We sell home goods online, and many customers ask for a way to clean windows that they can't reach safely. We want a window cleaning robot that works alone on vertical glass, indoors and out.

1. It cleans flat, framed panes and turns back by itself at any frame that stands 5 mm or more above the glass.
2. On the glass it takes up no more than 330 × 165 mm. It must pass behind grilles and blinds 110 mm from the pane.
3. It weighs no more than 1.25 kg without its adapter, and one hand can place it and take it off.
4. It runs from our 24 V adapter, rated 80 W with peaks up to 3.75 A. The lead ends in a 5.5 × 2.1 mm barrel plug with an M12 × 1 locking ring.
5. In a power cut it stays on the glass for at least 15 minutes.
6. Our 4 m safety rope, 3.4 mm thick, is the last safeguard. Its attachment must take 470 N, the pull of a fall over the rope's whole length.
7. Whatever wipes the glass comes off by hand for washing.
8. It works from 0 to 40 °C, in damp air and with household glass cleaner.
9. Its state lights and our infrared remote work from both sides of the pane.
10. It ships by courier and must survive a 1 m drop in its carton. Any battery inside must have passed UN 38.3.
11. Our returns desk must be able to open it with a cross-head screwdriver and change any electrical part without soldering.
12. We expect to sell 50,000 a year. The maker is a plastics moulder with an appliance assembly line. Its mould tools take two side slides at most, and the line does no shimming or hand fitting.

---

**Holding on and moving at once**

The robot has to grip the glass with the same face that wipes it. The obvious layout is a pair of rubber tracks beside a wiping pad. But the tracks run on glass that has just been wetted, and they share the suction with the pad's seal. I prefer two round pads that take turns: one stands while the body swings about it, and the other spins and wipes. Everything that touches the glass then wipes it.

The footprint would allow two pads of 165 mm. I choose 149 mm over the pile, at 148 mm centres, so that the piles just brush. On the glass their round edges leave about 14 mm between them, which the next steps have to wipe. Suction acts out to a radius of about 60 mm, halfway between the holder's opening at 52 and the point at 67 where the cloth curves off the glass. At 2.8 kPa each pad is pressed on with π × 0.06² × 2800 = 32 N. With a cloth friction of 0.5, spinning a pad takes 0.5 × 32 × 0.06 = 0.96 N m, or about 1.05 with its seal and thrust washer. Friction torque grows with the cube of the radius, so a 165 mm pad would need about 1.4 N m.

I aim at a mass of 1.0 kg, but my sum of the pieces comes nearer 1.1 kg, or 11 N. Lifting the body from level takes 11 × 0.074 = 0.8 N m. The standing pad also carries the weight, and both together ask a friction of √((11 / 32)² + (0.8 / 1.92)²) = 0.54, a little over my 0.5. The spinning pad's reaction on the body adds to the load or relieves it, depending on its sense of spin. With the body level it has to relieve it, so the walking pattern has to be settled on real glass. Upright, the same sum with the reaction's 0.96 N m gives 0.61, so there the body must swing the way the reaction pushes, and fast enough for the spinning pad's drag to offset part of it. The same trials on glass must show how fast.

**A slow pad from a fast motor**

A 385-size brushed motor gives 17.5 mN m at 8,200 rpm. With a worm straight on its shaft, 46 : 1 at an efficiency of about 0.55 would ask 1.05 / (46 × 0.55) = 42 mN m of it, and I limit it to 24. A spur pair of 10 and 30 teeth ahead of the worm makes 138 : 1. At an overall efficiency of 0.54 that gives 1.3 N m at 59 rpm, and 1.8 N m at the current limit. A train of spur gears alone would need about four stages, and the motor would have to stand upright. The worm lets it lie across the body.

At 1.8 N m the tooth force is 1.8 / 0.0232 = 78 N. On one acetal tooth 8 mm wide, with a cautious form factor of 0.3, that is 78 / (8 × 1 × 0.3) = 32 MPa, and 19 MPa at the 1.05 N m of wiping. Acetal yields at about 65 MPa, but warm teeth tire well below that, so their life is to be tested. The worm is brass, which carries heat away from the mesh. It runs in two ball bearings of its own, so the motor's cradles don't set the worm mesh.

Each stainless output shaft turns in two bronze bushes, one in the base and one in the inner cover. The suction load goes from the wheel's steel hub through a nylon washer into the lower bush: 32 N on about 140 mm², or 0.2 MPa. The shaft keeps 0.4 mm of end play, so tightening the wheel's screw can't clamp it and nobody has to shim it. A greased worm with a 7.5° lead angle can't be trusted to lock, so the controller brakes a standing motor electrically.

**Cloths that come off by hand**

The cloth is a microfibre cap with an elastic hem, pulled over a polypropylene ring. Screws would hold the ring but break the rule on hand removal. Six hooks snap it into the ABS wheel instead, 24 small tabs take the torque, and three pointed guides turn it into line first. Suction presses the wheel's back on the ring's collar, which closes that joint. A rubber lip on the base closes the gap behind the turning wheel.

**Air through the middle**

The fan sits between the drives and draws from both pads through a duct moulded into the base, under a foam gasket. The hoods over the two worms leave just under 79 mm, so the fan's drum is 75 mm across and its impeller 65 mm. At 24,000 rpm the blade tips run at 80 m/s, and ρu² is 1.2 × 80² = 7.7 kPa. I need 2.8 kPa at the pads and allow 0.3 for ports and slots, so the fan must turn 40 % of that into pressure. I close the impeller with a welded shroud, let the shroud's lip run in a trough of the cover, and add twelve vanes behind it to recover the swirl. Whether that is enough, and how much air really leaks in, must be measured on a first fan. At 3 L/s the air takes 3.1 kPa × 3 L/s = 9 W of the motor's 20 W. The exhaust passes the fan motor, and two spouts in the fan housing blow on the drive motors.

**Power, wires and both sides of the pane**

The drives take 2 × 0.9 A × 24 V = 43 W and the fan 1.8 A × 16 V = 29 W. With the electronics that is about 74 W. With both drives at their 1.22 A limit it is about 3.7 A. A bought pack of four lithium cells, 14.8 V and 0.5 Ah, runs the fan and its control, but not the drives, when the mains fails. Its voltage can't quite give full suction. With the fan fully on at 1.5 A, and about 0.05 A for the control, it would last 19 minutes. On the battery the controller drops the fan to two thirds of full suction. The fan's power goes with the suction to the power of 1.5, so it takes 29 × 0.54 = 15.7 W, or 1.06 A, and the pack lasts 0.5 / 1.11 h = 27 minutes.

One set of lights and an infrared receiver looks out through the top window. A second set on a narrow board looks through the glass from the underside. All boards and motors stay on the body, so no wire crosses a turning joint. The boards are varnished, but for their plugs, the switch and the sensor's ports, because damp exhaust air passes through the shell.

**Mouldings and the order of building**

At 50,000 a year the housings are injection moulded. Base, inner cover, fan housing and shell are ABS with walls of about 2 mm. The shell needs two slides, for the exhaust slots that face its two ends, and the centre cap needs two for its hooks. Hollows on both sides of the shell leave a spine 67 mm wide for one hand.

The base takes its bushes, underside window and lip seals from below. The rest goes in from above: worms and motors, wheels on their shafts, the cover, the fan, then boards and battery. The shell lies beside it while its two leads are plugged in, and six screws from below close it. Pads go on last. For service the rope is untied, since it also passes through the shell's foot. The cloths pull off, one screw frees each wheel, and the six shell screws are then in reach. A moulded fork with two cross-head screws holds the socket from inside, where a panel nut would ask for a 19 mm spanner. Two flats on the socket's nose keep it from turning.

The rope passes through an eye in the base, under a bar 8 mm deep. About 3.3 mm of ABS lies outside the hole, so tearing out puts 470 / (2 × 3.3 × 8) = 9 MPa of shear on it. Bending across the 4.2 mm hole gives (470 × 4.2 / 8) / (8 × 3.3² / 6) = 17 MPa. Two gussets lead the pull into the floor and the gear pocket.

**Against the list**

1. Frames: to be tested. The standing pad slips at 0.96 N m at most, before its drive can stall, so the controller watches the gyroscope on the main board for a swing that stops. A 5 mm frame meets the cloth's round edge 2.5 mm below its widest line, so the push also lifts the pad a little. Beside such a frame the round edge leaves about 7 mm unwiped, and in a corner up to 38 mm; the buyer has yet to say whether that will do.
2. Size: met on the glass, 297 × 149 mm over the pile against 330 × 165. The body is 95 mm deep, but the room behind grilles is still open. The socket faces away from the glass and its nose ends at 75 mm, so the adapter's plug and the bend of its lead may stand out only 35 mm beyond that. This must be checked on the plug; a longer one asks for a socket that lies along the body.
3. Mass: about 1.1 kg by my sum, within the 1.25 kg; to be weighed. The one-handed grip is to be tried with users.
4. Supply: met at the rating, 74 W. With both drives at their limit it draws about 89 W for short spells, above 80 W. That is 3.7 A, too close to 3.75 A for the tolerance of the current limits, so the controller must also hold down their sum. The socket suits the 5.5 × 2.1 mm plug and its M12 × 1 ring. At their limit the drives' bridges run hot and need a test at 40 °C.
5. Power cut: 27 minutes by calculation with new cells at room temperature; to be tested at 0 °C. Cells that have lost a fifth of their capacity last 0.4 / 1.11 h = 22 minutes. With the fan fully on they would just reach 15, which leaves none for the cold. Two thirds of the suction ask a friction of 11 / 43 = 0.26 on two standing pads.
6. Rope: 9 MPa in shear and 17 in bending by hand calculation, where ABS bears about 23 and 40; a drop test must confirm it, in the cold too.
7. Cloths: no tools needed; the pull that frees the hooks is to be tested.
8. Climate: missed for now, because the robot can't sense a slide; heat, cold and damp are to be tested, and so is what glass cleaner does to the ABS and polycarbonate. While one pad spins, the other needs a friction of at least 11 / 32 = 0.34 to carry the weight. A soaked cloth may slide, so cleaner must be used sparingly. The controller must stop the spinning pad at any slide, as two standing pads need only 11 / 64 = 0.17, or 0.26 on the battery. How to sense it, and whether wet cloths need more suction and power, must be worked out on wet glass.
9. Lights and remote: provided on both faces; range to be tested.
10. Carton drop: to be tested. UN 38.3: to be shown by the pack's supplier.
11. Service: met with a cross-head screwdriver alone. Motors, switch and socket are changed together with their plugged leads, and the fan motor with its housing and impeller.
12. Volume and tooling: met but for the impeller, with two slides at most and no shims. The impeller needs balancing, copy by copy, a station that the line must add. Whether the maker can, or has to buy impellers ready balanced, is still to be asked.

The walking pattern and the sensing of a slide are still to be worked out on real glass. The model that follows has neither, and both hold up its release.

design.py (build123d, millimetres) builds the pieces and their assembly, and ends with product, the parts list, where each made piece names the folder of its shop programs. Its other words: bodies: what moves as one, the first standing still; joins: how the copies of a body hold; joints: a tree, each at 0 in the pose drawn; holds_by: the pair that keeps a setting, or hand, or load; stops: copies that meet at the end of a range; couples: gears, screws, belts and cables; followers: pushed along until they touch; cables: drawn only; order: each copy with the way it comes from, and how far; show: about six seconds of the product at work; stands: false if it is held, hung or bolted down; mounted: what a wall, door or bench holds; in_place: wound, tied or threaded where it sits; yearly: how many are made in a year; spec: the ratings, loads, sizes and flows of such a product; drives: what moves each axis. Part 1 of 2:

FILE: design.py
"""Pieces are drawn in the robot's frame: X along the body with the rope end negative, Y across it, Z away from the glass.
The two drives are alike and are drawn about their pad's axis, with the worm on +x and the motor on +y."""

import math
from functools import cache

from build123d import *


# Mouldings
WALL, THIN, DRAFT = 2, 1.8, 1
BOSS_D, PILOT_D, CLEAR_D = 6.2, 2.3, 3.2  # for 2.9 mm tapping screws
PRESS, LIGHT_PRESS = 0.08, 0.03  # interference of metal in plastic; the second in small or glass-filled hubs

# Pads
PITCH = 148
AXIS = PITCH / 2
CLOTH_R, CLOTH_T, CLOTH_H, HEM_R = 74.5, 4, 15, 55  # the two piles brush each other; they are drawn as smooth layers
# Holder and wheel under the cloth
HOLDER_R, HOLDER_TOP, COLLAR_TOP, HOLDER_PLAY = CLOTH_R - CLOTH_T, 10.5, 16.9, 0.2
WHEEL_R, RING_R, WHEEL_TOP, SPOKE_TOP = 70, 52, 18.5, 11
SPOKES, POCKETS, GRID_RINGS = 12, 24, (22.5, 35.5)
TAB_D, TAB_R, TAB_H = 3, 50.3, 2
CATCHES, CATCH_W, CATCH_T, CATCH_BARB, BRIDGE = 6, 9, 1.05, 0.5, (3.4, 16)
GUIDES, GUIDE_HALF, GUIDE_SHOULDER, GUIDE_SLOPE = 3, 11.3, 9.8, 40
CUP_R, WEB_Z, HUB_Z, HUB_TOP = 11, 8, 10.5, 15
PIN_D, PIN_AT = 4, 7.4
SEAL_R, SEAL_FOOT, LIP_R, LIP_T, LIP_PRESS = (49.8, 52.4), 1.2, 56.6, 0.8, 0.4  # the lip seal on the wheel's back

# Base
BASE_Z, FLOOR, SEAM, TONGUE = 22, 24, 34, 36.5
RIM_R, RIM_FLARE, BEAD_R, BEAD_H = 71.3, 8, 67.7, 0.8
PLINTH = (37, 90)
WELL_D, WAIST_WELL = 6.4, 56.5
WELL_TOP, WELL_PILOT, WELL_R, WELL_ANGLE = 47, 8.8, 60.5, 50  # depths, and the four wells under the pads
WELLS = [(0, side * WAIST_WELL) for side in (1, -1)] + [
    (end * (AXIS + WELL_R * math.cos(math.radians(WELL_ANGLE))), side * WELL_R * math.sin(math.radians(WELL_ANGLE)))
    for end in (1, -1) for side in (1, -1)]
EYE_X, EYE_D, EYE_Z, EYE_BOSS, GUSSET_Y = -139.3, 4.2, 26, 5.4, 4.2  # rope eye
STRIP, STRIP_Y, PANE_T = (51, 10.3), 62.15, 1.2
STRIP_EYES = ((15.5, 4), (6.5, 4), (-10, 6.4))  # two lights and the infrared receiver: X, diameter
DUCT, DUCT_ARM, DUCT_TOP, GASKET_T = (72, 41), (37, 94), 29, 1.5

# Drive, 138 : 1: a spur pair from the motor down to the worm, then the worm and its wheel; greased
MODULE, TEETH, HELIX, PRESSURE_ANGLE, BACKLASH = 1, 46, 7.5, 20, 0.15
SPUR_MODULE, PINION_TEETH, SPUR_TEETH, SPUR_BACKLASH = 0.5, 10, 30, 0.05  # each of the pair's teeth is so much thinner
WORM_X, WORM_Z, GEAR_W = 27, 30, 8
MOTOR_X, MOTOR_Z = 21, 38
LEAD = math.pi * MODULE / math.cos(math.radians(HELIX))
GEAR_R = TEETH * LEAD / (2 * math.pi)
WORM_TIP, WORM_ROOT = 2 * (WORM_X - GEAR_R + MODULE), 2 * (WORM_X - GEAR_R - 1.25 * MODULE)
WORM_HALF, WORM_NECK_D, WORM_END = 8, 5, -20
SPUR_Y, SPUR_HUB_Y, SPUR_SEAT = (16.6, 20.4), 15.9, 3.5
BEARING_D, BEARING_OD, BEARING_W, TAIL_Y, FRONT_Y = 4, 9, 4, -16, 13.5  # two bearings 684
BEARING_FIT = 0.006  # k5
SEAT_PLAY, CRUSH = 0.1, 0.04  # round bearings and motors; ribs in the cover take it up, and are drawn as its screws crush them
CLIP_D, CLIP_T = 3.2, 0.6  # E-clip DIN 6799
POCKET_R, TUNNEL_R, SPUR_ROOM_R, SPUR_ROOM = 25, 5.8, 8.7, (15.3, 21.2)
GEAR_HUB = (WORM_Z - GEAR_W / 2, 40)
JOURNAL_D, COLLAR_D, SEAT_D, RUNNING = 8, 11.4, 10, 0.06
NOSE_D, NOSE_FLATS, NOSE_PLAY = 7, 5.2, 0.1
BUSH_D, BUSH_L, FLANGE_D, FLANGE_FLATS, FLANGE_T, WASHER_T = 12, 7, 17, 15, 1.5, 1.6
COLLAR_GAP, GEAR_GAP = 0.4, 0.5  # end play; suction seats the thrust washer
LOWER_BUSH, UPPER_BUSH = HUB_TOP + WASHER_T, GEAR_HUB[1] + GEAR_GAP
SHAFT_FOOT, SHAFT_SHOULDER, SHAFT_TOP = HUB_Z + 0.3, LOWER_BUSH + BUSH_L + COLLAR_GAP, 46.5
CAN_D, CAN_L, CAN_NOSE, CAN_SHAFT, CAN_HOLES = 27.7, 38, 10, 2.3, 16  # motor RS-385
CAN_Y, CRADLES = 23.5, (28, 47)

# Inner cover and fan
COVER_Z, DECK, PAD_TOP, DOME_TOP, HUMP_END = WORM_Z, 31.8, 33.5, 45.3, 50
HUMP_VENT, HUMP_VENT_Z, DOME_VENT_D = (31, 44), 40, 6
DOME_VENTS = [(x, y) for x in (6.5, -6.5) for y in (18, -18)]
DRIVE_SCREWS = ((-1, 36), (-22.5, 22.5), (-22.5, -22.5))
FAN_SCREWS = ((31.5, 27.5), (-25.5, 33), (-31.5, -27.5), (25.5, -33))
DOWELS = ((32, 42), (-32, -42))
NIPPLE, AMBIENT_NIPPLE, NIPPLE_H = (8, 41), (48, 56), 6.2
IMPELLER_R, EYE_R, BLADES, SHROUD_Z, BLADE_Z, DISC_Z, DISC_T = 32.5, 12.5, 9, 32.7, 34, 38, 1.2
BLADE_LINE = ((14.3, 0), (22, -34), (31.3, -64))  # radius and angle
STUD_D, MELT, BALANCE_RING = 1.8, 0.1, (24, 27, 0.6)  # as moulded, stud and hole each have MELT more all round: a shear joint of 0.2 a side
EYE_LIP, EYE_LIP_Z, EYE_GAP = 1.2, 29, 0.35  # the shroud's lip, and its labyrinth in the cover
DRUM_R, SLEEVE_R, SLEEVE_TOP, WEB_FOOT, MOUNT_Z, FAN_Z = 37.5, 25, 60, 47, 41, 43.4
VANES, VANE_LINE, VANE_Z = 12, ((31, 0), (27.5, 16), (24.2, 23)), 40.5
SPOUT_W, SPOUT_Z = 12, 51
FAN_D, FAN_L, FAN_NOSE, FAN_SHAFT, FAN_HOLES = 35.8, 42, 13, 3.175, 25  # motor RS-528
FAN_BORE = FAN_SHAFT - 0.025
INSERT_D, INSERT_FLANGE, BOSS_FOOT = 5.5, 7.5, 32  # the impeller's brass hub

# Shell
SHELL_R, LEDGE, WALL_R, WAIST, LEAN = 72, 43, 70.8, 67, 0.5  # the wall leans in 1 in 2
# The shell's top and all that sits in it
SPINE = (94.6, 300, 95)  # crown height, radius along, radius across
TRAY = (84, 370, 140)  # the same for the floor of the two sunk trapezia
SHOULDER_R = 4  # the blend from the wall into the crown
SPINE_HALF, SPINE_CURVE = 33.5, 350  # the raised spine's edge, seen from above
SCALLOP_Y, SCALLOP_Z, SCALLOP_R, SCALLOP_ARCH = 98, 125, 76, 900  # the hollow beside it
STEP_X, STEP_HALF, STEP_SPREAD = 53, 19.5, 18
CAP_D, CAP_FACE, CAP_SEAT, CAP_HOLE, HEIGHT = 42, 36.4, 90.5, 34, 95
WINDOW_X, WINDOW_HALF, LIGHT_X, LIGHT_PITCH, LIGHT_D = (62.3, 99, 105.8), (12.2, 23.7), 94, 10.4, 5
LIGHTS = [(LIGHT_X, k * LIGHT_PITCH) for k in (-1, 0, 1)]
PIPE_D, PIPE_SEAT, PIPE_FOOT, IR_X = 3.6, 69.3, 54, 80
LABEL, LABEL_X = (11, 33, 1), -66.5
BUTTON_X, BUTTON_D, BEZEL_D, BUTTON_STOP, STROKE, BUTTON_FEET = -87.5, 17.7, 21.3, 67.5, 1.3, 4.5
JACK_X, JACK_SEAT, JACK_PANEL, JACK_D, JACK_ROOM = -118, 66.5, 2.5, 12, 23  # the room is for the plug's locking ring
CLAMP_Z, CLAMP_T, CLAMP_SCREWS = 52, 2.5, ((JACK_X, 11.5), (JACK_X, -11.5))  # the fork that holds the socket
RECESS_W, RECESS_X, RECESS_Z = 14, -143.5, 37
VENT, VENT_PITCH, VENT_Z = (4.8, 5), 6.4, 84  # exhaust slots in the two steps

# Boards and battery
PCB_T = 1.6
MAIN_Z, MAIN_X, MAIN_HALF, MAIN_CUT, MAIN_NOTCH = 50, (51, 100, 122), 42, 22, (64.5, -18)
MAIN_POSTS = ((93, 35.5), (93, -35.5), (116.5, 0))
SENSOR_Z, SENSOR, SENSOR_Y = 32, (57, 14), 60
SENSOR_POSTS = ((24.5, SENSOR_Y), (-24.5, SENSOR_Y))
SWITCH_Z, SWITCH, SWITCH_H, SWITCH_LEAD = 58.4, (16, 39), 5, (-82.5, -8.5)
SWITCH_POSTS = ((BUTTON_X, 15.5), (BUTTON_X, -15.5))
BATTERY, BATTERY_AT, TAPE = (53, 29, 29), (-70, -44.5), (45, 14, 1)
GAUGE_AT, GAUGE_H, GAUGE_PORTS = (58.5, 31), 10, ((-0.7, -3.1), (0.9, 3.1))  # to the duct, and to the open air
FORKS, FORK_Y = (34, 60), 65.3  # guides of the far motor's leads
LOOM_FORKS, LOOM_Y, LOOM_Z = (-13, 13), -44.5, 46  # guides of the battery's and the shell's leads
VH, XH, PH = (3.96, 3.9, 8.5, 9.4, 16.5), (2.5, 4.9, 5.75, 7, 9.8), (2, 3.9, 4.5, 6, 8)  # JST: pitch, extra length, width, height, mated height
VH_HOLE, VH_ROW = 1.7, 0.55  # holes for the two outer pins, off the middle of the housing
PLUGS = {  # series, poles, X, Y, Z of the board's face, turn; pin 1 lies at the lower X or Y. Only the two drives share a kind of plug on the main board
    "supply": (VH, 2, 57.5, -10.5, MAIN_Z + PCB_T, 90), "battery": (XH, 3, 68.5, -34.5, MAIN_Z + PCB_T, 90),
    "fan": (VH, 3, 57.5, 7.5, MAIN_Z + PCB_T, 90), "motor 1": (XH, 2, 82, 37.5, MAIN_Z + PCB_T, 0),
    "motor 2": (XH, 2, 82, -37.5, MAIN_Z + PCB_T, 0), "switch": (PH, 2, 68.5, -24, MAIN_Z + PCB_T, 90),
    "link": (PH, 5, 78, 24, MAIN_Z + PCB_T, 90), "sensor": (PH, 5, 13.5, 56.3, SENSOR_Z + PCB_T, 0)}

DRIVES = (Pos(-AXIS, 0), Pos(AXIS, 0) * Rot(0, 0, 180))
HANG = Location(Plane(origin=(0, 0, AXIS + CLOTH_R), x_dir=(0, 0, -1), z_dir=(0, 1, 0)))
UP = (Align.CENTER, Align.CENTER, Align.MIN)
CUT, KEEP, BOTH = Mode.SUBTRACT, Mode.INTERSECT, (1, -1)


# Features that many pieces share

def tan(degrees):
    return math.tan(math.radians(degrees))


def both_drives(points):
    """Points of one drive, as points of the robot for both."""
    return [tuple((drive * Pos(*p)).position)[:2] for drive in DRIVES for p in points]


def disc(d, z0, z1, at=((0, 0),), mode=Mode.ADD):
    """Plain cylinders between two heights."""
    with Locations([(x, y, min(z0, z1)) for x, y in at]):
        Cylinder(d / 2, abs(z1 - z0), align=UP, mode=mode)


def peg(d, root, tip, at=((0, 0),), mode=Mode.ADD, draft=DRAFT):
    """Drafted posts or core pins, d across at the tip."""
    radii = (d / 2 + abs(tip - root) * tan(draft), d / 2)
    with Locations([(x, y, min(root, tip)) for x, y in at]):
        Cone(*(radii if tip > root else radii[::-1]), abs(tip - root), align=UP, mode=mode)


def pilot(mouth, floor, at):
    """Cored holes for the tapping screws."""
    peg(PILOT_D - 2 * abs(floor - mouth) * tan(0.6), mouth, floor, at, CUT, 0.6)


def drafted(sketch, root, tip, draft=DRAFT):
    """A prism with the sketch's size at its root, which narrows towards its tip."""
    solids = [Solid.extrude_taper(f if f.normal_at().Z > 0 else -f, (0, 0, abs(tip - root)), draft) for f in sketch.faces()]
    return Part([Pos(0, 0, root) * (s if tip > root else s.mirror(Plane.XY)) for s in solids])


def pad(length, width, x=0, y=0, corner=0):
    with BuildSketch() as sketch:
        with Locations((x, y)):
            RectangleRounded(length, width, corner) if corner else Rectangle(length, width)
    return sketch.sketch


def stadium(r, length=PITCH, x=0):
    with BuildSketch() as sketch:
        with Locations((x, 0)):
            SlotCenterToCenter(length, 2 * r)
    return sketch.sketch


def flatted(d, flat, z, sides=(1,)):
    """A round section with a flat on +y, or on both sides."""
    with BuildSketch(Plane.XY.offset(z)) as sketch:
        Circle(d / 2)
        with Locations([(0, side * (flat + d / 2)) for side in sides]):
            Rectangle(d, d, mode=CUT)
    return sketch.sketch


def lathe(*points, mode=Mode.ADD):
    """Revolves a profile of (radius, z) about Z."""
    with BuildSketch(Plane.XZ) as profile:
        with BuildLine():
            Polyline(*points, close=True)
        make_face()
    revolve(profile.sketch, Axis.Z, mode=mode)


def along_y(d, y0, y1, axis=(WORM_X, WORM_Z), mode=Mode.ADD):
    """A cylinder on the worm's axis, or on one beside it."""
    with Locations(Pos(axis[0], (y0 + y1) / 2, axis[1]) * Rot(90, 0, 0)):
        Cylinder(d / 2, abs(y1 - y0), mode=mode)


def between(width, y0, y1, x=WORM_X):
    return pad(width, y1 - y0, x, (y0 + y1) / 2)


def bearing_ribs(root):
    """The ribs that carry the worm's bearings, half in the base and half in the cover; those at the tail take the thrust both ways."""
    width = 2 * TUNNEL_R + 1
    with BuildPart() as ribs:
        for y0, y1 in ((TAIL_Y - 3.6, TAIL_Y - 0.8), (TAIL_Y + 0.8, TAIL_Y + 3.6), (FRONT_Y - 1, SPUR_ROOM[0] + 0.1)):
            add(drafted(between(width, y0, y1), root, WORM_Z, 0.6))
        for y in (TAIL_Y, FRONT_Y):
            half = (BEARING_W + SEAT_PLAY) / 2
            along_y(BEARING_OD + SEAT_PLAY, y - half, y + half, (WORM_X, WORM_Z + SEAT_PLAY / 2), CUT)
            add(drafted(pad(BEARING_OD + 0.9, BEARING_W + 0.9, WORM_X, y), WORM_Z, WORM_Z + math.copysign(1, root - WORM_Z), 25), mode=CUT)  # lead-in
        along_y(BEARING_OD - 1.2, TAIL_Y - BEARING_W, TAIL_Y + BEARING_W, mode=CUT)
    return ribs.part


def swept_back(line, count, width):
    """A ring of curved blades, each through three points of radius and angle."""
    with BuildSketch() as sketch:
        with BuildLine(mode=Mode.PRIVATE) as middle:
            ThreePointArc(*[Vector(r, 0).rotate(Axis.Z, turn) for r, turn in line])
        with PolarLocations(0, count):
            SlotArc(middle.line.edge(), width)
    return sketch.sketch


def nipple(z, at):
    """For a tube of 2.5 mm bore, on a wall whose top is at z."""
    peg(2.8, z, z + NIPPLE_H, [at], draft=3)
    peg(1.2, z - WALL, z + NIPPLE_H, [at], CUT)


# Pads

def make_cloth():
    """A microfibre cap whose elastic hem closes over the back of the holder."""
    with BuildPart() as cloth:
        with BuildSketch(Plane.XZ) as section:
            with Locations((0, CLOTH_H / 2)):
                SlotOverall(2 * CLOTH_R, CLOTH_H)
                SlotOverall(2 * HOLDER_R, CLOTH_H - 2 * CLOTH_T, mode=CUT)
            with Locations((0, CLOTH_H)):
                Rectangle(2 * HEM_R, CLOTH_H, mode=CUT)
            split(bisect_by=Plane.YZ)
            fillet(section.vertices().group_by(Axis.X)[1].sort_by(Axis.Y)[0], CLOTH_T - 0.2)
        revolve(axis=Axis.Z)
    return cloth.part


def holder_catch():
    """A hook on a bridge between two tabs; its 35 degree flank draws the holder home, and lets a hand pull it off again."""
    face = RING_R - WALL - 0.1
    back, inner = face - CATCH_T, face - BRIDGE[0]
    with BuildPart() as catch:
        lathe((back, CLOTH_T + TAB_H), (face - 0.06, CLOTH_T + TAB_H), (face, SPOKE_TOP - 0.1), (face + CATCH_BARB, SPOKE_TOP + 0.6), (face + CATCH_BARB, SPOKE_TOP + 1),
              (face - 0.3, SPOKE_TOP + 2.7), (back + 0.12, SPOKE_TOP + 2.7))
        add(drafted(pad(10, CATCH_W, face), CLOTH_T, COLLAR_TOP), mode=KEEP)
        with BuildPart():
            lathe((inner, CLOTH_T), (face - 0.06, CLOTH_T), (face - 0.06, CLOTH_T + TAB_H), (inner, CLOTH_T + TAB_H))
            with Locations((face, 0, CLOTH_T)):
                Box(10, BRIDGE[1], TAB_H, align=UP, mode=KEEP)
    return catch.part


def holder_guide():
    """A pointed blade on two tabs. It meets a spoke before the hooks do, and turns the holder until hooks and tabs are in line."""
    face, root = RING_R - WALL - 0.3, CLOTH_T + TAB_H
    point = GUIDE_SHOULDER + GUIDE_HALF * tan(GUIDE_SLOPE)
    with BuildPart() as guide:
        lathe((face - 1.6, CLOTH_T), (face, CLOTH_T), (face, root), (face - 0.35, point), (face - 1.45, point), (face - 1.6, root))
        with BuildSketch(Plane.YZ) as gable:
            half = [(GUIDE_HALF, CLOTH_T), (GUIDE_HALF, root), (GUIDE_HALF - 0.06, GUIDE_SHOULDER), (0.15, point - 0.2)]
            Polygon(*half, *[(-y, z) for y, z in half[::-1]], align=None)
        extrude(gable.sketch, RING_R, mode=KEEP)
    return guide.part


def make_holder():
    rim = HOLDER_R - 2.7
    with BuildPart() as holder:
        disc(2 * HOLDER_R, CLOTH_T, CLOTH_H - CLOTH_T)
        fillet(holder.edges().filter_by(GeomType.CIRCLE), (CLOTH_H - 2 * CLOTH_T) / 2 - 0.1)
        split(bisect_by=Plane.XY.offset(HOLDER_TOP), keep=Keep.BOTTOM)
        peg(2 * rim, HOLDER_TOP, CLOTH_T + THIN, mode=CUT)
        peg(2 * (RING_R + WALL), CLOTH_T + THIN, COLLAR_TOP)
        with PolarLocations(0, POCKETS):
            add(drafted(pad(rim - RING_R - 1, 1.3, (rim + RING_R) / 2 + 1), CLOTH_T + THIN, HOLDER_TOP))
        # Suction presses the wheel's back on the collar, which seals there; the tabs key into the wheel, and six hooks snap over its ledge
        bore = RING_R + HOLDER_PLAY
        lathe((0, CLOTH_T), (bore - 0.1, CLOTH_T), (bore - 0.1, CLOTH_T + TAB_H), (bore + 0.02, COLLAR_TOP - 0.6), (bore + 0.35, COLLAR_TOP), (0, COLLAR_TOP), mode=CUT)
        with BuildSketch(Plane.XY.offset(CLOTH_T)):
            with PolarLocations(TAB_R, POCKETS, 180 / POCKETS):
                SlotOverall(TAB_D + 3, TAB_D)
        extrude(amount=TAB_H)
        with PolarLocations(0, CATCHES, 360 / POCKETS):
            add(holder_catch())
        with PolarLocations(0, GUIDES, 3 * 360 / POCKETS):
            add(holder_guide())
    return holder.part


def radial_bar(half, r0, r1):
    """A bar along X, from one half of its section: half widths and heights."""
    with BuildPart() as bar:
        with BuildSketch(Plane.YZ.offset(r0)):
            Polygon(*half, *[(-y, z) for y, z in half[::-1]], align=None)
        extrude(amount=r1 - r0)
    return bar.part


def make_wheel():
    back, bore, fence = COLLAR_TOP, RING_R - WALL, RING_R + WALL + 0.4
    with BuildPart() as wheel:
        lathe((bore + 0.1, CLOTH_T), (RING_R - 0.5, CLOTH_T), (RING_R - 0.11, CLOTH_T + 0.8), (RING_R + 0.02, back), (WHEEL_R - 2.4, back),
              (WHEEL_R - 2.3, CLOTH_H + 0.1), (WHEEL_R - 0.1, CLOTH_H + 0.1), (WHEEL_R, WHEEL_TOP), (bore + 0.7, WHEEL_TOP), (bore + 0.6, SPOKE_TOP), (bore, SPOKE_TOP))
        with BuildSketch(Plane.XY.offset(back)):
            with PolarLocations((fence + WHEEL_R) / 2 - 0.5, POCKETS):
                Rectangle(WHEEL_R - fence - 2, 1)
            Circle(fence + 1)
            Circle(fence, mode=CUT)
        extrude(amount=CLOTH_H + 0.1 - back)
        # Hub cup, spokes and rings
        lathe((CLEAR_D / 2 + 0.1, WEB_Z - 0.5), (4.25, WEB_Z - 0.5), (4.25, WEB_Z), (CUP_R, WEB_Z), (CUP_R + 0.1, CLOTH_T), (CUP_R + 1.85, CLOTH_T),
              (CUP_R + 2, SPOKE_TOP), (CUP_R + 1.9, HUB_TOP - 1), (CUP_R + 0.5, HUB_TOP - 1), (CUP_R, HUB_TOP - 1.5), (CUP_R - 0.1, HUB_Z), (CLEAR_D / 2 + 0.1, HUB_Z))
        with PolarLocations(0, SPOKES):
            add(radial_bar(((0.25, CLOTH_T), (0.95, CLOTH_T + 1), (1.05, SPOKE_TOP)), CUP_R + 1, bore + 0.5))
        for r in GRID_RINGS:
            lathe((r - 0.8, CLOTH_T + 1.5), (r + 0.8, CLOTH_T + 1.5), (r + 0.9, SPOKE_TOP), (r - 0.9, SPOKE_TOP))
        disc(PIN_D + 0.25, WEB_Z, HUB_Z, ((0, PIN_AT), (0, -PIN_AT)), CUT)
        # Flared notches for the holder's tabs
        notch = (TAB_D + 0.5) / 2
        with PolarLocations(0, POCKETS, 180 / POCKETS):
            add(radial_bar(((notch + 0.6, CLOTH_T), (notch, CLOTH_T + 0.7), (notch, CLOTH_T + TAB_H + 0.3)), RING_R - 3, RING_R + 1), mode=CUT)
    return wheel.part


def make_drive_hub():
    """Takes the torque from the shaft's two flats to the wheel by two pins."""
    with BuildPart() as hub:
        disc(2 * CUP_R - 0.5, HUB_Z, HUB_TOP)
        disc(PIN_D, WEB_Z, HUB_Z, ((0, PIN_AT), (0, -PIN_AT)))
        extrude(flatted(NOSE_D, NOSE_FLATS / 2, HUB_Z, BOTH), HUB_TOP - HUB_Z, mode=CUT)
        chamfer(hub.faces().sort_by(Axis.Z)[-1].inner_wires()[0].edges(), 0.3)
    return hub.part


LIP_Z = WHEEL_TOP - LIP_PRESS


def make_wheel_seal():
    """A greased lip, drawn free. The outside air presses it on the wheel's back with about 3 N; the thrust washer carries the suction."""
    (bore, heel), sole = SEAL_R, BASE_Z - SEAL_FOOT
    with BuildPart() as seal:
        lathe((bore, BASE_Z), (heel, BASE_Z), (heel, sole + 0.6), (LIP_R, LIP_Z + LIP_T), (LIP_R - LIP_T / 2, LIP_Z), (heel - LIP_T, sole), (bore, sole))
    return seal.part


# Drives

def shaft_profile(stock=0):
    """Radius and height, from the foot up; stock stands on the two journals."""
    nose, journal, seat = (NOSE_D - NOSE_PLAY) / 2, (JOURNAL_D - RUNNING) / 2 + stock, SEAT_D / 2
    return [(nose - 0.4, SHAFT_FOOT), (nose, SHAFT_FOOT + 0.4), (nose, HUB_TOP), (journal, HUB_TOP), (journal, SHAFT_SHOULDER),
            (COLLAR_D / 2, SHAFT_SHOULDER), (COLLAR_D / 2, GEAR_HUB[0]), (seat, GEAR_HUB[0]), (seat, GEAR_HUB[1] - 0.4), (seat - 0.4, GEAR_HUB[1]),
            (journal, GEAR_HUB[1]), (journal, SHAFT_TOP - 0.5), (journal - 0.5, SHAFT_TOP)]


SHAFT_FLAT, SHAFT_THREAD, SHAFT_DRILL = (NOSE_FLATS - NOSE_PLAY) / 2, 9, 11.5


def make_output_shaft():
    """The worm wheel's seat is knurled."""
    with BuildPart() as shaft:
        lathe((0, SHAFT_FOOT), *shaft_profile(), (0, SHAFT_TOP))
        with Locations([(0, side * (SHAFT_FLAT + 2), SHAFT_FOOT) for side in BOTH]):
            Box(SEAT_D, 4, HUB_TOP - SHAFT_FOOT, align=UP, mode=CUT)
        disc(3, SHAFT_FOOT, SHAFT_FOOT + SHAFT_THREAD, mode=CUT)  # M3
        disc(2.5, SHAFT_FOOT, SHAFT_FOOT + SHAFT_DRILL, mode=CUT)
    return shaft.part


def make_bush():
    with BuildPart() as bush:
        bore, r = JOURNAL_D / 2, BUSH_D / 2
        lathe((bore + 0.3, 0), (FLANGE_D / 2, 0), (FLANGE_D / 2, FLANGE_T), (r, FLANGE_T), (r, BUSH_L - 0.4), (r - 0.4, BUSH_L),
              (bore + 0.3, BUSH_L), (bore, BUSH_L - 0.3), (bore, 0.3))
        extrude(flatted(FLANGE_D + 1, FLANGE_FLATS / 2, 0, BOTH), BUSH_L, mode=KEEP)
    return bush.part


def bush_lugs(root, foot):
    """Two lugs on a boss, beside the flats of the bush's flange, so that it can't turn in its seat."""
    with BuildPart() as lugs:
        add(drafted(pad(5, FLANGE_FLATS + 3.4), root, foot + 0.4))
        with Locations((0, 0, foot)):
            Box(6, FLANGE_FLATS + 0.3, FLANGE_T, align=UP, mode=CUT)
    return lugs.part


def tooth_ring(z):
    """The involute outline at height z above the middle of the face; a gap looks along +x there."""
    angle = math.atan(tan(PRESSURE_ANGLE) / math.cos(math.radians(HELIX)))
    base, involute = GEAR_R * math.cos(angle), lambda a: math.tan(a) - a
    radii = (GEAR_R - 1.25 * MODULE, GEAR_R, GEAR_R + MODULE)
    halves = [(LEAD / 2 - BACKLASH) / (2 * GEAR_R) + involute(angle) - involute(math.acos(base / r)) for r in radii]
    flanks = []
    for k in range(TEETH):
        middle = (k + 0.5) * 2 * math.pi / TEETH + z * tan(HELIX) / GEAR_R
        for side in (-1, 1):
            flanks.append([Vector(r * math.cos(middle + side * h), r * math.sin(middle + side * h), WORM_Z + z) for r, h in zip(radii, halves)][::-side])
    edges = []
    for flank, following in zip(flanks, flanks[1:] + flanks[:1]):
        edges += [Edge.make_three_point_arc(*flank), Edge.make_line(flank[2], following[0])]
    return Wire(edges)


def make_worm_wheel(teeth=True):
    low, high = WORM_Z - GEAR_W / 2, WORM_Z + GEAR_W / 2
    rim, hub = GEAR_R - 2.8, SEAT_D / 2 + 2.5
    with BuildPart() as gear:
        if teeth:
            add(Solid.make_loft([tooth_ring(-GEAR_W / 2), tooth_ring(GEAR_W / 2)], ruled=True))
        else:
            disc(2 * (GEAR_R + MODULE), low, high)
        peg(2 * rim, low, WORM_Z - 1.2, mode=CUT, draft=3)
        peg(2 * rim, high, WORM_Z + 1.2, mode=CUT, draft=3)
        peg(2 * hub, WORM_Z, GEAR_HUB[0])
        peg(2 * hub, WORM_Z, GEAR_HUB[1])
        disc(SEAT_D - PRESS, *GEAR_HUB, mode=CUT)
    return gear.part


MESH_ANGLE = math.degrees(math.atan2(MOTOR_Z - WORM_Z, WORM_X - MOTOR_X))


def spur_teeth(teeth, phase):
    """Involute teeth with flanks a little undercut below the base circle; one points along phase."""
    pitch, angle = teeth * SPUR_MODULE / 2, math.radians(PRESSURE_ANGLE)
    root, base, tip, involute = pitch - 1.25 * SPUR_MODULE, pitch * math.cos(angle), pitch + SPUR_MODULE, lambda a: math.tan(a) - a
    thick = (math.pi * SPUR_MODULE / 2 - SPUR_BACKLASH) / (2 * pitch) + involute(angle)
    flank = [(r, thick - involute(math.acos(base / r))) for r in (base + (tip - base) * (k / 4) ** 2 for k in range(5))]
    tooth = [[Vector(r * math.cos(h), side * r * math.sin(h)) for r, h in [(root, thick * 0.95), *flank]] for side in (-1, 1)]
    flanks = [[p.rotate(Axis.Z, phase + 360 * k / teeth) for p in points] for k in range(teeth) for points in tooth]
    edges = []
    for rising, falling, following in zip(flanks[::2], flanks[1::2], flanks[2::2] + flanks[:1]):
        edges += [Edge.make_line(*rising[:2]), Edge.make_spline(rising[1:]), Edge.make_line(rising[-1], falling[-1]),
                  Edge.make_spline(falling[:0:-1]), Edge.make_line(falling[1], falling[0]), Edge.make_line(falling[0], following[0])]
    return Face(Wire(edges))


def make_spur_gear():
    """Pressed on the worm's knurled end; its z is the drive's y."""
    (near, far), hub, rim = SPUR_Y, SPUR_SEAT / 2 + 1.7, SPUR_TEETH * SPUR_MODULE / 2 - 2
    with BuildPart() as gear:
        extrude(Pos(0, 0, near) * spur_teeth(SPUR_TEETH, MESH_ANGLE + 180 + 180 / SPUR_TEETH), far - near)
        peg(2 * rim, near, near + 1, mode=CUT, draft=3)
        peg(2 * rim, far, far - 1, mode=CUT, draft=3)
        peg(2 * hub, near + 1, SPUR_HUB_Y)
        peg(2 * hub, far - 1, far)
        disc(SPUR_SEAT - LIGHT_PRESS, SPUR_HUB_Y, far, mode=CUT)
    return gear.part


def make_pinion():
    with BuildPart() as pinion:
        extrude(Pos(0, 0, SPUR_Y[0]) * spur_teeth(PINION_TEETH, MESH_ANGLE), 4)
        disc(CAN_SHAFT - 0.02, SPUR_Y[0], CAN_Y, mode=CUT)
    return pinion.part


CLIP_Y = TAIL_Y - BEARING_W / 2
GROOVE_FLOOR = LEAD / 2 - 2.5 * MODULE * tan(PRESSURE_ANGLE)


def worm_front():
    """Radius and length, from the knurled seat of the spur gear to the start of the thread."""
    seat, journal, neck, shoulder = SPUR_SEAT / 2, (BEARING_D + BEARING_FIT) / 2, WORM_NECK_D / 2, FRONT_Y - BEARING_W / 2
    return [(seat - 0.3, SPUR_Y[1]), (seat, SPUR_Y[1] - 0.3), (seat, SPUR_HUB_Y), (journal, SPUR_HUB_Y - 0.3), (journal, shoulder),
            (neck, shoulder), (neck, WORM_HALF), (WORM_TIP / 2, WORM_HALF)]


def make_worm():
    """Single start, right-handed, between its own two bearings; its z is the drive's y."""
    tip, root, neck, tail = WORM_TIP / 2, WORM_ROOT / 2, WORM_NECK_D / 2, (BEARING_D + BEARING_FIT) / 2
    with BuildPart() as worm:
        lathe((0, WORM_END), (tail - 0.3, WORM_END), (tail, WORM_END + 0.3), (tail, CLIP_Y - CLIP_T - 0.05), (CLIP_D / 2, CLIP_Y - CLIP_T - 0.05),
              (CLIP_D / 2, CLIP_Y), (tail, CLIP_Y), (tail, CLIP_Y + BEARING_W), (neck, CLIP_Y + BEARING_W), (neck, -WORM_HALF), (tip, -WORM_HALF),
              *worm_front()[::-1], (0, SPUR_Y[1]))
        mouth = GROOVE_FLOOR / 2 + (tip + 0.1 - root) * tan(PRESSURE_ANGLE)
        section = Face(Wire.make_polygon([(root, 0, -GROOVE_FLOOR / 2), (tip + 0.1, 0, -mouth), (tip + 0.1, 0, mouth), (root, 0, GROOVE_FLOOR / 2)]))
        turn = Solid.sweep(section, Edge.make_helix(LEAD, LEAD, root), is_frenet=True)
        for k in range(-3, 3):
            add(Pos(0, 0, k * LEAD) * turn, mode=CUT)
    return worm.part


def can_motor(d, length, nose_d, nose_l, shaft):
    """The fixed part of a brushed motor: its face is z = 0, and its can lies along +z."""
    with BuildPart() as can:
        disc(d, 0, length)
        fillet(can.edges().filter_by(GeomType.CIRCLE), 0.8)
        disc(nose_d, -nose_l, length + 3)
        with Locations([(side * (d / 2 - 4), 0, length) for side in (1, -1)]):
            Box(0.5, 2.8, 3, align=UP)
        with BuildSketch(Plane.XY.offset(length)):
            for start in (25, 100, 205, 280):
                with BuildLine(mode=Mode.PRIVATE) as vent:
                    CenterArc((0, 0), d / 4 + 1, start, 55)
                SlotArc(vent.line.edge(), 1.8)
        extrude(amount=-1, mode=CUT)
        disc(shaft + 0.06, -nose_l, length + 3, mode=CUT)
        disc(d * 0.65 + 1, 6, length - 9, mode=CUT)
    return can.part


def rotor(d, length, shaft, reach):
    with BuildPart() as part:
        disc(shaft, -reach, length + 3)
        chamfer(part.edges().sort_by(Axis.Z)[0], 0.3)
        disc(d * 0.65, 6.1, length - 9.1)
    return part.part


def make_drive_motor():
    with BuildPart() as motor:
        add(can_motor(CAN_D, CAN_L, CAN_NOSE, 2.6, CAN_SHAFT))
        disc(2.6, 0, 3, [(side * CAN_HOLES / 2, 0) for side in BOTH], CUT)  # M2.6, unused
        with Locations((0, CAN_D / 2, CAN_L)):
            Box(2.2, 5, 6, mode=CUT)  # the notch in its end cap keys it to the base
    return motor.part


def make_drive_rotor():
    return rotor(CAN_D, CAN_L, CAN_SHAFT, CAN_Y - SPUR_Y[0])


# Base and inner cover

def duct(grow):
    """The duct's wall line, grown outward: a cross from port to port under the fan."""
    with BuildSketch() as outline:
        for length, width in (DUCT, DUCT_ARM):
            RectangleRounded(length + 2 * grow, width + 2 * grow, 5 + grow)
        fillet([v for v in outline.vertices() if abs(v.X) < DUCT_ARM[0] / 2 + grow + 0.1 and abs(v.Y) < DUCT[1] / 2 + grow + 0.1], 4 - grow)
    return outline.sketch


def make_duct_gasket():
    with BuildPart() as gasket:
        with BuildSketch():
            add(duct(2))
            add(duct(-2), mode=CUT)
        extrude(amount=GASKET_T)
    return gasket.part


def strip(grow=0):
    with BuildSketch() as outline:
        add(pad(STRIP[0] + 2 * grow, STRIP[1] + 2 * grow, 0, STRIP_Y, 2))
        with Locations((0, WAIST_WELL)):
            Circle(WELL_D / 2 + 1.8 - grow, mode=CUT)
    return outline.sketch


def make_underside_window():
    with BuildPart() as window:
        extrude(Pos(0, 0, BASE_Z - 0.3) * strip(), PANE_T)
        for x, d in STRIP_EYES:
            peg(d - 0.6, BASE_Z - 0.3, BASE_Z - 0.5, [(x, STRIP_Y)], draft=55)
    return window.part


def drive_seats():
    """What stands on the base's floor for one drive."""
    with BuildPart() as seats:
        # The wall that keeps the grease round wheel, worm and spur gear
        peg(2 * (POCKET_R + THIN), FLOOR, COVER_Z)
        add(drafted(between(2 * (TUNNEL_R + THIN), WORM_END - 1.1 - THIN, SPUR_ROOM[0]), FLOOR, COVER_Z))
        add(drafted(between(2 * (SPUR_ROOM_R + THIN), SPUR_ROOM[0] - THIN, CAN_Y - SEAT_PLAY), FLOOR, COVER_Z, 0.6))
        add(drafted(between(2 * TUNNEL_R, WORM_END - 1.1, SPUR_ROOM[0] + 1), COVER_Z, FLOOR), mode=CUT)
        add(bearing_ribs(FLOOR))
        add(drafted(between(2 * SPUR_ROOM_R, *SPUR_ROOM), COVER_Z, FLOOR), mode=CUT)
        peg(2 * POCKET_R, COVER_Z, FLOOR, mode=CUT)
        # The motor's cradles, end stop and key
        for y in CRADLES:
            add(drafted(pad(CAN_D - 1, THIN, MOTOR_X, y), FLOOR, COVER_Z))
        add(drafted(pad(14, THIN, MOTOR_X, CAN_Y + CAN_L + 1), FLOOR, COVER_Z))
        along_y(CAN_D + SEAT_PLAY, CAN_Y - SEAT_PLAY, CAN_Y + CAN_L, (MOTOR_X, MOTOR_Z + SEAT_PLAY / 2), CUT)
        with Locations((MOTOR_X, CAN_Y + CAN_L - 1, FLOOR)):
            Box(2, 3.6, 2.4, align=UP)
    return seats.part


def spur_pit(grow=0):
    """The dip in the floor under the spur gear."""
    with BuildPart() as pit:
        along_y(2 * (SPUR_ROOM_R + grow), SPUR_ROOM[0] + 0.15 - grow, SPUR_ROOM[1] - 0.15 + grow)
        split(bisect_by=Plane.XY.offset(FLOOR - 1 if grow else WORM_Z - 2), keep=Keep.BOTTOM)
    return pit.part


def eye_gusset():
    """Leads the rope's pull from the eye into the floor and the gear's pocket."""
    end = -AXIS - POCKET_R - 0.6
    with BuildPart() as gusset:
        with BuildSketch(Plane.XZ):
            Polygon((EYE_X, FLOOR), (end, FLOOR), (end, COVER_Z - 1), (end - 7, COVER_Z - 1), (EYE_X + 10, SEAM), (EYE_X, SEAM), align=None)
        extrude(amount=WALL, both=True)
        add(drafted(pad(100, WALL, EYE_X), FLOOR, SEAM, 0.6), mode=KEEP)
    return gusset.part


@cache
def make_base():
    with BuildPart() as base:
        # Tray with a beaded edge and a tongue for the shell
        add(drafted(stadium(RIM_R), SEAM, BASE_Z - BEAD_H, RIM_FLARE))
        fillet(base.edges().group_by(Axis.Z)[0], 1)
        add(drafted(stadium(BEAD_R + 0.3), BASE_Z - BEAD_H, BASE_Z, 20), mode=CUT)
        add(drafted(stadium(SHELL_R - WALL - 0.15), SEAM, TONGUE, 3))
        add(drafted(stadium(SHELL_R - WALL - 1.5), TONGUE, FLOOR, 4), mode=CUT)
        fillet(base.faces().filter_by(Plane.XY).filter_by_position(Axis.Z, FLOOR - 0.1, FLOOR + 0.1).edges(), 1)
        # Stepped plinth between the pads: the floor of the duct
        add(drafted(pad(*PLINTH, corner=5), BASE_Z, BASE_Z - 1.3, 10))
        add(drafted(pad(PLINTH[0] - 4, PLINTH[1] - 6, corner=3), BASE_Z - 1.3, BASE_Z - 2.7, 20))
        add(drafted(pad(PLINTH[0] - 7, PLINTH[1] - 9, corner=3), FLOOR, FLOOR - 2.7, 20), mode=CUT)
        add(drafted(duct(0.9), FLOOR, DUCT_TOP) - drafted(duct(-0.8), DUCT_TOP, FLOOR))
        # Under each pad: the seal's spigot, the bush's boss and the air ports
        with Locations(*DRIVES):
            add(Pos(0, 0, BASE_Z - 1.3) * make_ring(2 * SEAL_R[0] - 2.4, 2 * SEAL_R[0], 1.3))
        with BuildSketch(Plane.XY.offset(BASE_Z)) as ports:
            for x, y in both_drives(((44.6, 8.75), (44.6, -8.75))):
                add(pad(10.6, 15.5, x, y, 1.5))
            add(stadium(SEAL_R[0] - 1.6, 0.01, AXIS) + stadium(SEAL_R[0] - 1.6, 0.01, -AXIS), mode=KEEP)
        extrude(ports.sketch, WALL, mode=CUT)
        axes = both_drives([(0, 0)])
        peg(BUSH_D + 2 * WALL, BASE_Z, LOWER_BUSH + FLANGE_T, axes)
        with Locations(axes):
            add(bush_lugs(BASE_Z, LOWER_BUSH))
        disc(BUSH_D - PRESS, LOWER_BUSH, FLOOR, axes, CUT)
        peg(BUSH_D - PRESS, LOWER_BUSH + FLANGE_T, LOWER_BUSH + FLANGE_T + 0.5, axes, CUT, 30)
        with Locations(*DRIVES):
            add(drive_seats())
            add(spur_pit(THIN))
            add(spur_pit(), mode=CUT)
        extrude(Pos(0, 0, DUCT_TOP) * duct(2.6), GASKET_T, mode=CUT)  # room for the gasket beside the spur gears
        nipple(FLOOR, AMBIENT_NIPPLE)
        # Rope eye: the rope lies in a groove under a bar 8 deep
        add(drafted(stadium(EYE_BOSS, 6, EYE_X - 3), FLOOR, SEAM) & drafted(stadium(RIM_R - 1), SEAM, FLOOR, RIM_FLARE))
        with Locations([(0, side * GUSSET_Y) for side in BOTH]):
            add(eye_gusset())
        add(drafted(stadium(EYE_D / 2 + 0.9, 12, EYE_X - 6), BASE_Z - 1, EYE_Z), mode=CUT)
        peg(EYE_D, EYE_Z, EYE_Z + 0.7, [(EYE_X, 0)], CUT, 45)
        with Locations((EYE_X, 0, SEAM)):
            Box(20, RECESS_W + 6, 5, align=UP, mode=CUT)
        peg(EYE_D, EYE_Z, SEAM, [(EYE_X, 0)], CUT)
        # Screw wells for the shell
        peg(WELL_D + 3.4, FLOOR, WELL_TOP, WELLS, draft=0.7)
        peg(WELL_D, BASE_Z, WELL_TOP - WALL, WELLS, CUT, 0.7)
        disc(CLEAR_D, WELL_TOP - WALL, WELL_TOP, WELLS, CUT)
        # Underside window
        extrude(Pos(0, 0, BASE_Z) * strip(0.15), PANE_T - 0.3, mode=CUT)
        for x, d in STRIP_EYES:
            disc(d, BASE_Z, FLOOR, [(x, STRIP_Y)], CUT)
        # Bosses, dowels, wire forks and the battery's fence
        screws = [*both_drives(DRIVE_SCREWS), *FAN_SCREWS]
        peg(BOSS_D, FLOOR, COVER_Z, screws)
        pilot(COVER_Z, BASE_Z + 1.3, screws)
        peg(BOSS_D, FLOOR, SENSOR_Z, SENSOR_POSTS)
        pilot(SENSOR_Z, BASE_Z + 1.4, SENSOR_POSTS)
        peg(2.8, FLOOR, DECK + 1, DOWELS)
        for x in FORKS:
            add(drafted(pad(THIN, 7.2, x, FORK_Y), FLOOR, MOTOR_Z + 1.5) - drafted(pad(3, 3.7, x, FORK_Y), MOTOR_Z + 1.5, MOTOR_Z - 0.7))
        x, y = BATTERY_AT
        for side in (1, -1):
            add(drafted(pad(1.4, 20, x + side * (BATTERY[0] / 2 + 1), y), FLOOR, COVER_Z - 0.5))
        add(drafted(pad(40, 1.4, x, y - BATTERY[1] / 2 - 0.9), FLOOR, SEAM))
    return base.part


def vault(r, y0, y1, foot, axis=(WORM_X, WORM_Z)):
    """A drafted hood over the worm's axis, or over one beside it."""
    x, z = axis
    with BuildPart() as hood:
        with BuildSketch(Plane.XZ) as section:
            with BuildLine():
                wide, shoulder = r + (z - foot) * tan(DRAFT), r * math.sin(math.radians(DRAFT))
                narrow = r * math.cos(math.radians(DRAFT))
                Polyline((x - narrow, z + shoulder), (x - wide, foot), (x + wide, foot), (x + narrow, z + shoulder))
                ThreePointArc((x + narrow, z + shoulder), (x, z + r), (x - narrow, z + shoulder))
            make_face()
        extrude(section.sketch, 80, both=True)
        add(drafted(between(60, y0, y1, x), foot, z + r + 1), mode=KEEP)
    return hood.part


MOTOR_AXIS, HUMP_R = (MOTOR_X, MOTOR_Z), CAN_D / 2 + 0.4


def drive_hood(inset=0):
    """Dome, worm tunnel, spur gears' hoods and motor hump of one drive; with an inset, the room under them."""
    foot, wall = COVER_Z - bool(inset), THIN - inset
    with BuildPart() as hood:
        peg(2 * (POCKET_R + wall), foot, DOME_TOP - inset)
        fillet(hood.edges().filter_by(GeomType.CIRCLE).sort_by(Axis.Z)[-1], 2.8 - inset)
        add(vault(TUNNEL_R + wall, WORM_END - 1.1 - wall, SPUR_ROOM[0] + 1, foot))
        add(vault(SPUR_ROOM_R + wall, SPUR_ROOM[0] - wall, SPUR_ROOM[1] + wall, foot))
        add(vault(CAN_NOSE / 2 + 0.2 + wall, SPUR_ROOM[0] + 0.3 - wall, CAN_Y + 1, foot, MOTOR_AXIS))
        add(vault(HUMP_R + wall, CAN_Y - 0.5 - wall, HUMP_END + inset, foot, MOTOR_AXIS))
    return hood.part


def drive_room():
    with BuildPart() as room:
        add(drive_hood(THIN))
        with BuildPart(mode=CUT):
            add(bearing_ribs(WORM_Z + TUNNEL_R + 1))
            with Locations([(WORM_X, y, WORM_Z + BEARING_OD / 2 - CRUSH) for y in (TAIL_Y - 1.5, TAIL_Y + 1.5, FRONT_Y + 0.4)]):
                Box(0.8, 1, 0.5, align=UP)
            peg(2 * POCKET_R, COVER_Z, DOME_TOP, mode=CUT)
            peg(BUSH_D + 2 * THIN, DOME_TOP, UPPER_BUSH + FLANGE_T)
            add(bush_lugs(DOME_TOP, UPPER_BUSH))
        for y in CRADLES:
            with BuildPart(mode=CUT):
                add(drafted(pad(CAN_D + 4, 2.4, MOTOR_X, y), MOTOR_Z + CAN_D, COVER_Z - 1, 0.5))
                add(vault(CAN_D / 2 + SEAT_PLAY, CAN_Y, HUMP_END + 5, COVER_Z - 1, MOTOR_AXIS), mode=CUT)
                with Locations((MOTOR_X, y, MOTOR_Z + CAN_D / 2 - CRUSH)):
                    Box(0.8, 1.4, 0.5, align=UP)
    return room.part


def hump_vent():
    """Between its two straps the motor lies open to the fan's air."""
    with BuildPart() as vent:
        add(drafted(between(2 * (HUMP_R + THIN) + 3, *HUMP_VENT, MOTOR_X), MOTOR_Z + HUMP_R + THIN + 1, HUMP_VENT_Z, 3))
    return vent.part


COVER_OUTLINE = ((-41, -HUMP_END), (73, -HUMP_END), (80, -42), (98, -41), (102, -24), (122, -6), (122, 6), (102, 24), (98, 41), (44, 41), (38, HUMP_END),
                 (-73, HUMP_END), (-81, 39), (-101, 28), (-104, 0), (-101, -29), (-41, -29))


@cache
def make_inner_cover():
    with BuildPart() as cover:
        with BuildSketch(Plane.XY.offset(COVER_Z)) as plate:
            Polygon(*COVER_OUTLINE, align=None)
            fillet(plate.vertices(), 3)
        extrude(amount=THIN)
        axes = both_drives([(0, 0)])
        with Locations(*DRIVES):
            add(drive_hood())
        with BuildSketch(Plane.XY.offset(DOME_TOP)) as grid:
            with Locations(axes):
                with GridLocations(13, 0, 3, 1):
                    Rectangle(1.2, 40)
                with GridLocations(0, 13, 1, 3):
                    Rectangle(36, 1.2)
        extrude(grid.sketch, 1.2)
        peg(BUSH_D + 2 * THIN, DOME_TOP, MAIN_Z, axes)
        with Locations(*DRIVES):
            add(drive_room(), mode=CUT)
            add(hump_vent(), mode=CUT)
        disc(DOME_VENT_D, DOME_TOP - THIN, DOME_TOP, both_drives(DOME_VENTS), CUT)
        disc(BUSH_D - PRESS, UPPER_BUSH, UPPER_BUSH + BUSH_L + 0.2, axes, CUT)
        peg(BUSH_D - PRESS, UPPER_BUSH + FLANGE_T, UPPER_BUSH + FLANGE_T + 0.5, axes, CUT, 30)
        disc(JOURNAL_D + 1, UPPER_BUSH, MAIN_Z - THIN, axes, CUT)
        # The spigot for the fan housing, the inlet with the trough in which the shroud's lip runs, and the pressure tap
        spigot, inner, outer, floor = DRUM_R - WALL - SEAT_PLAY, EYE_R - EYE_GAP, EYE_R + EYE_LIP + EYE_GAP, EYE_LIP_Z - 0.6
        lathe((spigot - 1.2, DECK), (spigot, DECK), (spigot, DECK + 1), (spigot - 0.5, DECK + 1.5), (spigot - 1.2, DECK + 1.5))
        disc(2 * (outer + 1), COVER_Z, DECK, mode=CUT)
        lathe((inner - 1.2, SHROUD_Z), (inner, SHROUD_Z), (inner + 0.05, floor), (outer - 0.05, floor), (outer, DECK), (outer + 1.4, DECK),
              (outer + 1.35, floor - 1.3), (inner - 0.5, floor - 1.3), (inner - 1.1, floor - 0.4))
        nipple(DECK, NIPPLE)
        for x in LOOM_FORKS:
            add(drafted(pad(2.2, 9, x, LOOM_Y), DECK, LOOM_Z + 7) - drafted(pad(4, 4.8, x, LOOM_Y), LOOM_Z + 7, LOOM_Z - 0.8))
        # Screw pads, and hollow posts for the main board
        disc(BOSS_D, DECK, PAD_TOP, both_drives(DRIVE_SCREWS))
        peg(CLEAR_D, COVER_Z, PAD_TOP, [*both_drives(DRIVE_SCREWS), *FAN_SCREWS], CUT)
        disc(3.05, COVER_Z, DECK, DOWELS, CUT)
        peg(BOSS_D, DECK, MAIN_Z, MAIN_POSTS)
        pilot(MAIN_Z, MAIN_Z - 9, MAIN_POSTS)
        peg(3, COVER_Z, MAIN_Z - 10.5, MAIN_POSTS, CUT)
    return cover.part


# Fan

FAN_BOLTS = ((FAN_HOLES / 2, 0), (-FAN_HOLES / 2, 0))


def make_fan_housing():
    """A drum round the impeller. Vanes turn the air's swirl into pressure; it leaves between the sleeve and the motor's cup, and two spouts blow on the drive motors."""
    cup = FAN_D / 2 + 0.15
    with BuildPart() as housing:
        lathe((DRUM_R - WALL, DECK), (DRUM_R, DECK), (DRUM_R - 0.15, 40.3), (SLEEVE_R + 0.2, WEB_FOOT + 1), (SLEEVE_R, SLEEVE_TOP),
              (SLEEVE_R - 1.6, SLEEVE_TOP), (SLEEVE_R - THIN, WEB_FOOT), (DRUM_R - WALL - 0.15, 39.3))
        rings = housing.edges().filter_by(GeomType.CIRCLE)
        fillet(rings.filter_by_position(Axis.Z, 39, 41) + rings.filter_by_position(Axis.Z, WEB_FOOT + 0.5, WEB_FOOT + 1.5), 2.5)
        with BuildPart():
            add(drafted(swept_back(VANE_LINE, VANES, 1.3), WEB_FOOT + 1, VANE_Z))
            lathe((0, VANE_Z), (DRUM_R - WALL, VANE_Z), (SLEEVE_R - 1, WEB_FOOT + 0.5), (0, WEB_FOOT + 0.5), mode=KEEP)
        with Locations(Rot(0, 0, math.degrees(math.atan2(CAN_Y + CAN_L / 2, MOTOR_X - AXIS)))):
            add(drafted(pad(2 * SLEEVE_R + 2, SPOUT_W), SLEEVE_TOP, SPOUT_Z), mode=CUT)
        lathe((FAN_NOSE / 2 + 0.05, MOUNT_Z), (cup + 0.8, MOUNT_Z), (cup + 1.6, MOUNT_Z + 1), (cup + 1.75, WEB_FOOT), (cup + 1.7, WEB_FOOT + 3),
              (cup + 0.6, WEB_FOOT + 3), (cup + 0.1, WEB_FOOT + 2.5), (cup, FAN_Z), (FAN_NOSE / 2 + 0.05, FAN_Z))
        with BuildSketch(Plane.XY.offset(WEB_FOOT)):
            with PolarLocations((cup + SLEEVE_R) / 2, 6):
                Rectangle(SLEEVE_R - cup - WALL, WALL)
        extrude(amount=3)
        with BuildSketch(Plane.XY.offset(DECK)):
            for x, y in FAN_SCREWS:
                with Locations(Pos(x, y) * Rot(0, 0, math.degrees(math.atan2(y, x)))):
                    Circle(3.4)
                    Rectangle(math.hypot(x, y) - DRUM_R + 1, 6.8, align=(Align.MAX, Align.CENTER))
                    Circle(CLEAR_D / 2, mode=CUT)
        extrude(amount=PAD_TOP - DECK)
        disc(3.4, MOUNT_Z, FAN_Z, FAN_BOLTS, CUT)
        peg(3.4, MOUNT_Z, MOUNT_Z + 1.7, FAN_BOLTS, CUT, 45)  # ISO 10642 M3
    return housing.part


STUDS = [tuple(Vector(BLADE_LINE[1][0], 0).rotate(Axis.Z, BLADE_LINE[1][1] + 360 * k / BLADES))[:2] for k in range(BLADES)]

def make_impeller(melt=0):
    """Backward-curved blades, for a fan that turns anticlockwise seen from the motor. A stud on each is welded into the shroud by ultrasound; its thin tip leads it in.
    Hub and shroud fitted, it is balanced to G 6.3 by notches in the ring on its back; they differ from copy to copy and are left off."""
    top, (inner, outer, high) = DISC_Z + DISC_T, BALANCE_RING
    with BuildPart() as impeller:
        disc(2 * IMPELLER_R, DISC_Z, top)
        lathe((inner, top), (outer, top), (outer - high, top + high), (inner + high, top + high))
        add(drafted(swept_back(BLADE_LINE, BLADES, 1.15), DISC_Z, BLADE_Z - 0.3))
        peg(STUD_D + 0.8, DISC_Z, BLADE_Z, STUDS)
        disc(STUD_D + 2 * melt, BLADE_Z, SHROUD_Z + 0.3, STUDS)
        disc(STUD_D - 2 * MELT - 0.1, BLADE_Z, SHROUD_Z, STUDS)
        lathe((0, BOSS_FOOT), (4.6, BOSS_FOOT), (4.8, DISC_Z - 1.2), (6, DISC_Z), (0, DISC_Z))
        disc(INSERT_D - LIGHT_PRESS, BOSS_FOOT, top, mode=CUT)
        peg(INSERT_D - LIGHT_PRESS, BOSS_FOOT, BOSS_FOOT + 0.3, mode=CUT, draft=45)
    return impeller.part


def insert_profile():
    """Radius and height, from the motor's end down."""
    top, r = DISC_Z + DISC_T, INSERT_D / 2
    return [(r - 0.3, top), (r, top - 0.3), (r, BOSS_FOOT), (INSERT_FLANGE / 2, BOSS_FOOT), (INSERT_FLANGE / 2, BOSS_FOOT - 1)]


def make_impeller_hub():
    """Knurled, set hot into the impeller, and reamed for the motor's shaft; the flange takes the pull towards the inlet."""
    top, bore = DISC_Z + DISC_T, FAN_BORE / 2
    with BuildPart() as hub:
        lathe(*insert_profile(), (bore, BOSS_FOOT - 1), (bore, top - 0.3), (bore + 0.3, top))
    return hub.part


def make_impeller_shroud(melt=0):
    """Its lip runs in the cover's trough; grooves take the blades' edges, and holes their studs, with a countersink for the flash."""
    with BuildPart() as shroud:
        lathe((EYE_R + 0.05, EYE_LIP_Z), (EYE_R + EYE_LIP - 0.05, EYE_LIP_Z), (EYE_R + EYE_LIP, SHROUD_Z), (IMPELLER_R, SHROUD_Z), (IMPELLER_R, BLADE_Z),
              (EYE_R + 0.6, BLADE_Z), (EYE_R, BLADE_Z - 0.7))
        extrude(Pos(0, 0, BLADE_Z) * swept_back(BLADE_LINE, BLADES, 1.1), -0.3, dir=(0, 0, 1), mode=CUT)
        disc(STUD_D - 2 * melt, SHROUD_Z, BLADE_Z, STUDS, CUT)
        peg(STUD_D, BLADE_Z, BLADE_Z - 0.2, STUDS, CUT, 50)
    return shroud.part


def make_fan_motor():
    with BuildPart() as motor:
        add(Rot(0, 0, 90) * can_motor(FAN_D, FAN_L, FAN_NOSE, 3.5, FAN_SHAFT))
        disc(3, 0, 5, FAN_BOLTS, CUT)
    return motor.part


def make_fan_rotor():
    return rotor(FAN_D, FAN_L, FAN_SHAFT, FAN_Z - BOSS_FOOT + 1)


# Shell

@cache
def crown(sizes, inset=0):
    """All that lies under a surface that is arched along and across the body."""
    top, along, across = sizes
    depth = 0.9 * across
    with BuildPart() as arch:
        with BuildSketch(Plane.YZ):
            with Locations((0, top - depth)):
                Ellipse(math.sqrt(across * depth) - inset, depth - inset)
        revolve(axis=Axis((0, 0, top - along), (0, 1, 0)), revolution_arc=80)
    return arch.part.rotate(Axis((0, 0, top - along), (0, 1, 0)), -40)


def waisted(inset, z):
    """Two round ends, joined by hollow arcs that are tangent to them."""
    hollow = (AXIS ** 2 + WAIST ** 2 - WALL_R ** 2) / (2 * (WALL_R - WAIST))
    r = WALL_R - inset
    x, y = AXIS - r * AXIS / (WALL_R + hollow), r * (WAIST + hollow) / (WALL_R + hollow)
    arcs = (((x, -y), (AXIS + r, 0), (x, y)), ((x, y), (0, WAIST - inset), (-x, y)))
    return Wire([Edge.make_three_point_arc(*[(s * px, s * py, z) for px, py in arc]) for s in (1, -1) for arc in arcs])


def scallop(inset):
    """The hollow for the fingers on +Y: an arched groove that ends in a low step at the spine."""
    with BuildPart() as hollow:
        peg(2 * (SPINE_CURVE + inset - 6), HEIGHT, LEDGE + 2, [(0, SPINE_HALF + SPINE_CURVE)], draft=8)
        add(Pos(0, SCALLOP_Y, SCALLOP_Z - SCALLOP_ARCH) * Rot(90, 0, 0) * Solid.make_torus(SCALLOP_ARCH, SCALLOP_R + inset), mode=KEEP)
    return hollow.part


def trapezium(inset):
    with BuildSketch() as outline:
        x, half = STEP_X - inset, STEP_HALF + inset * tan(45 - STEP_SPREAD / 2)
        far = half + (155 - x) * tan(STEP_SPREAD)
        Polygon((x, -half), (155, -far), (155, far), (x, half), align=None)
        fillet(outline.vertices().group_by(Axis.X)[0], 9 + inset)
    return outline.sketch


def window_outline(grow=0):
    (near, corner, far), (narrow, wide) = WINDOW_X, WINDOW_HALF
    with BuildSketch() as outline:
        with BuildLine():
            Polyline((corner, wide), (near, narrow), (near, -narrow), (corner, -wide))
            ThreePointArc((corner, -wide), (far, 0), (corner, wide))
        make_face()
        fillet(outline.vertices().group_by(Axis.X)[0], 4)
        fillet(outline.vertices().group_by(Axis.X)[-1], 1)
        if grow:
            offset(amount=grow)
    return outline.sketch


def sunk(sketch, depth, low=LEDGE + 10, high=TRAY[0] - 2):
    """What a recess of even depth takes from the floor of a trapezium."""
    return Solid.extrude(Pos(0, 0, low) * sketch.face(), (0, 0, high - low)) - crown(TRAY, depth)
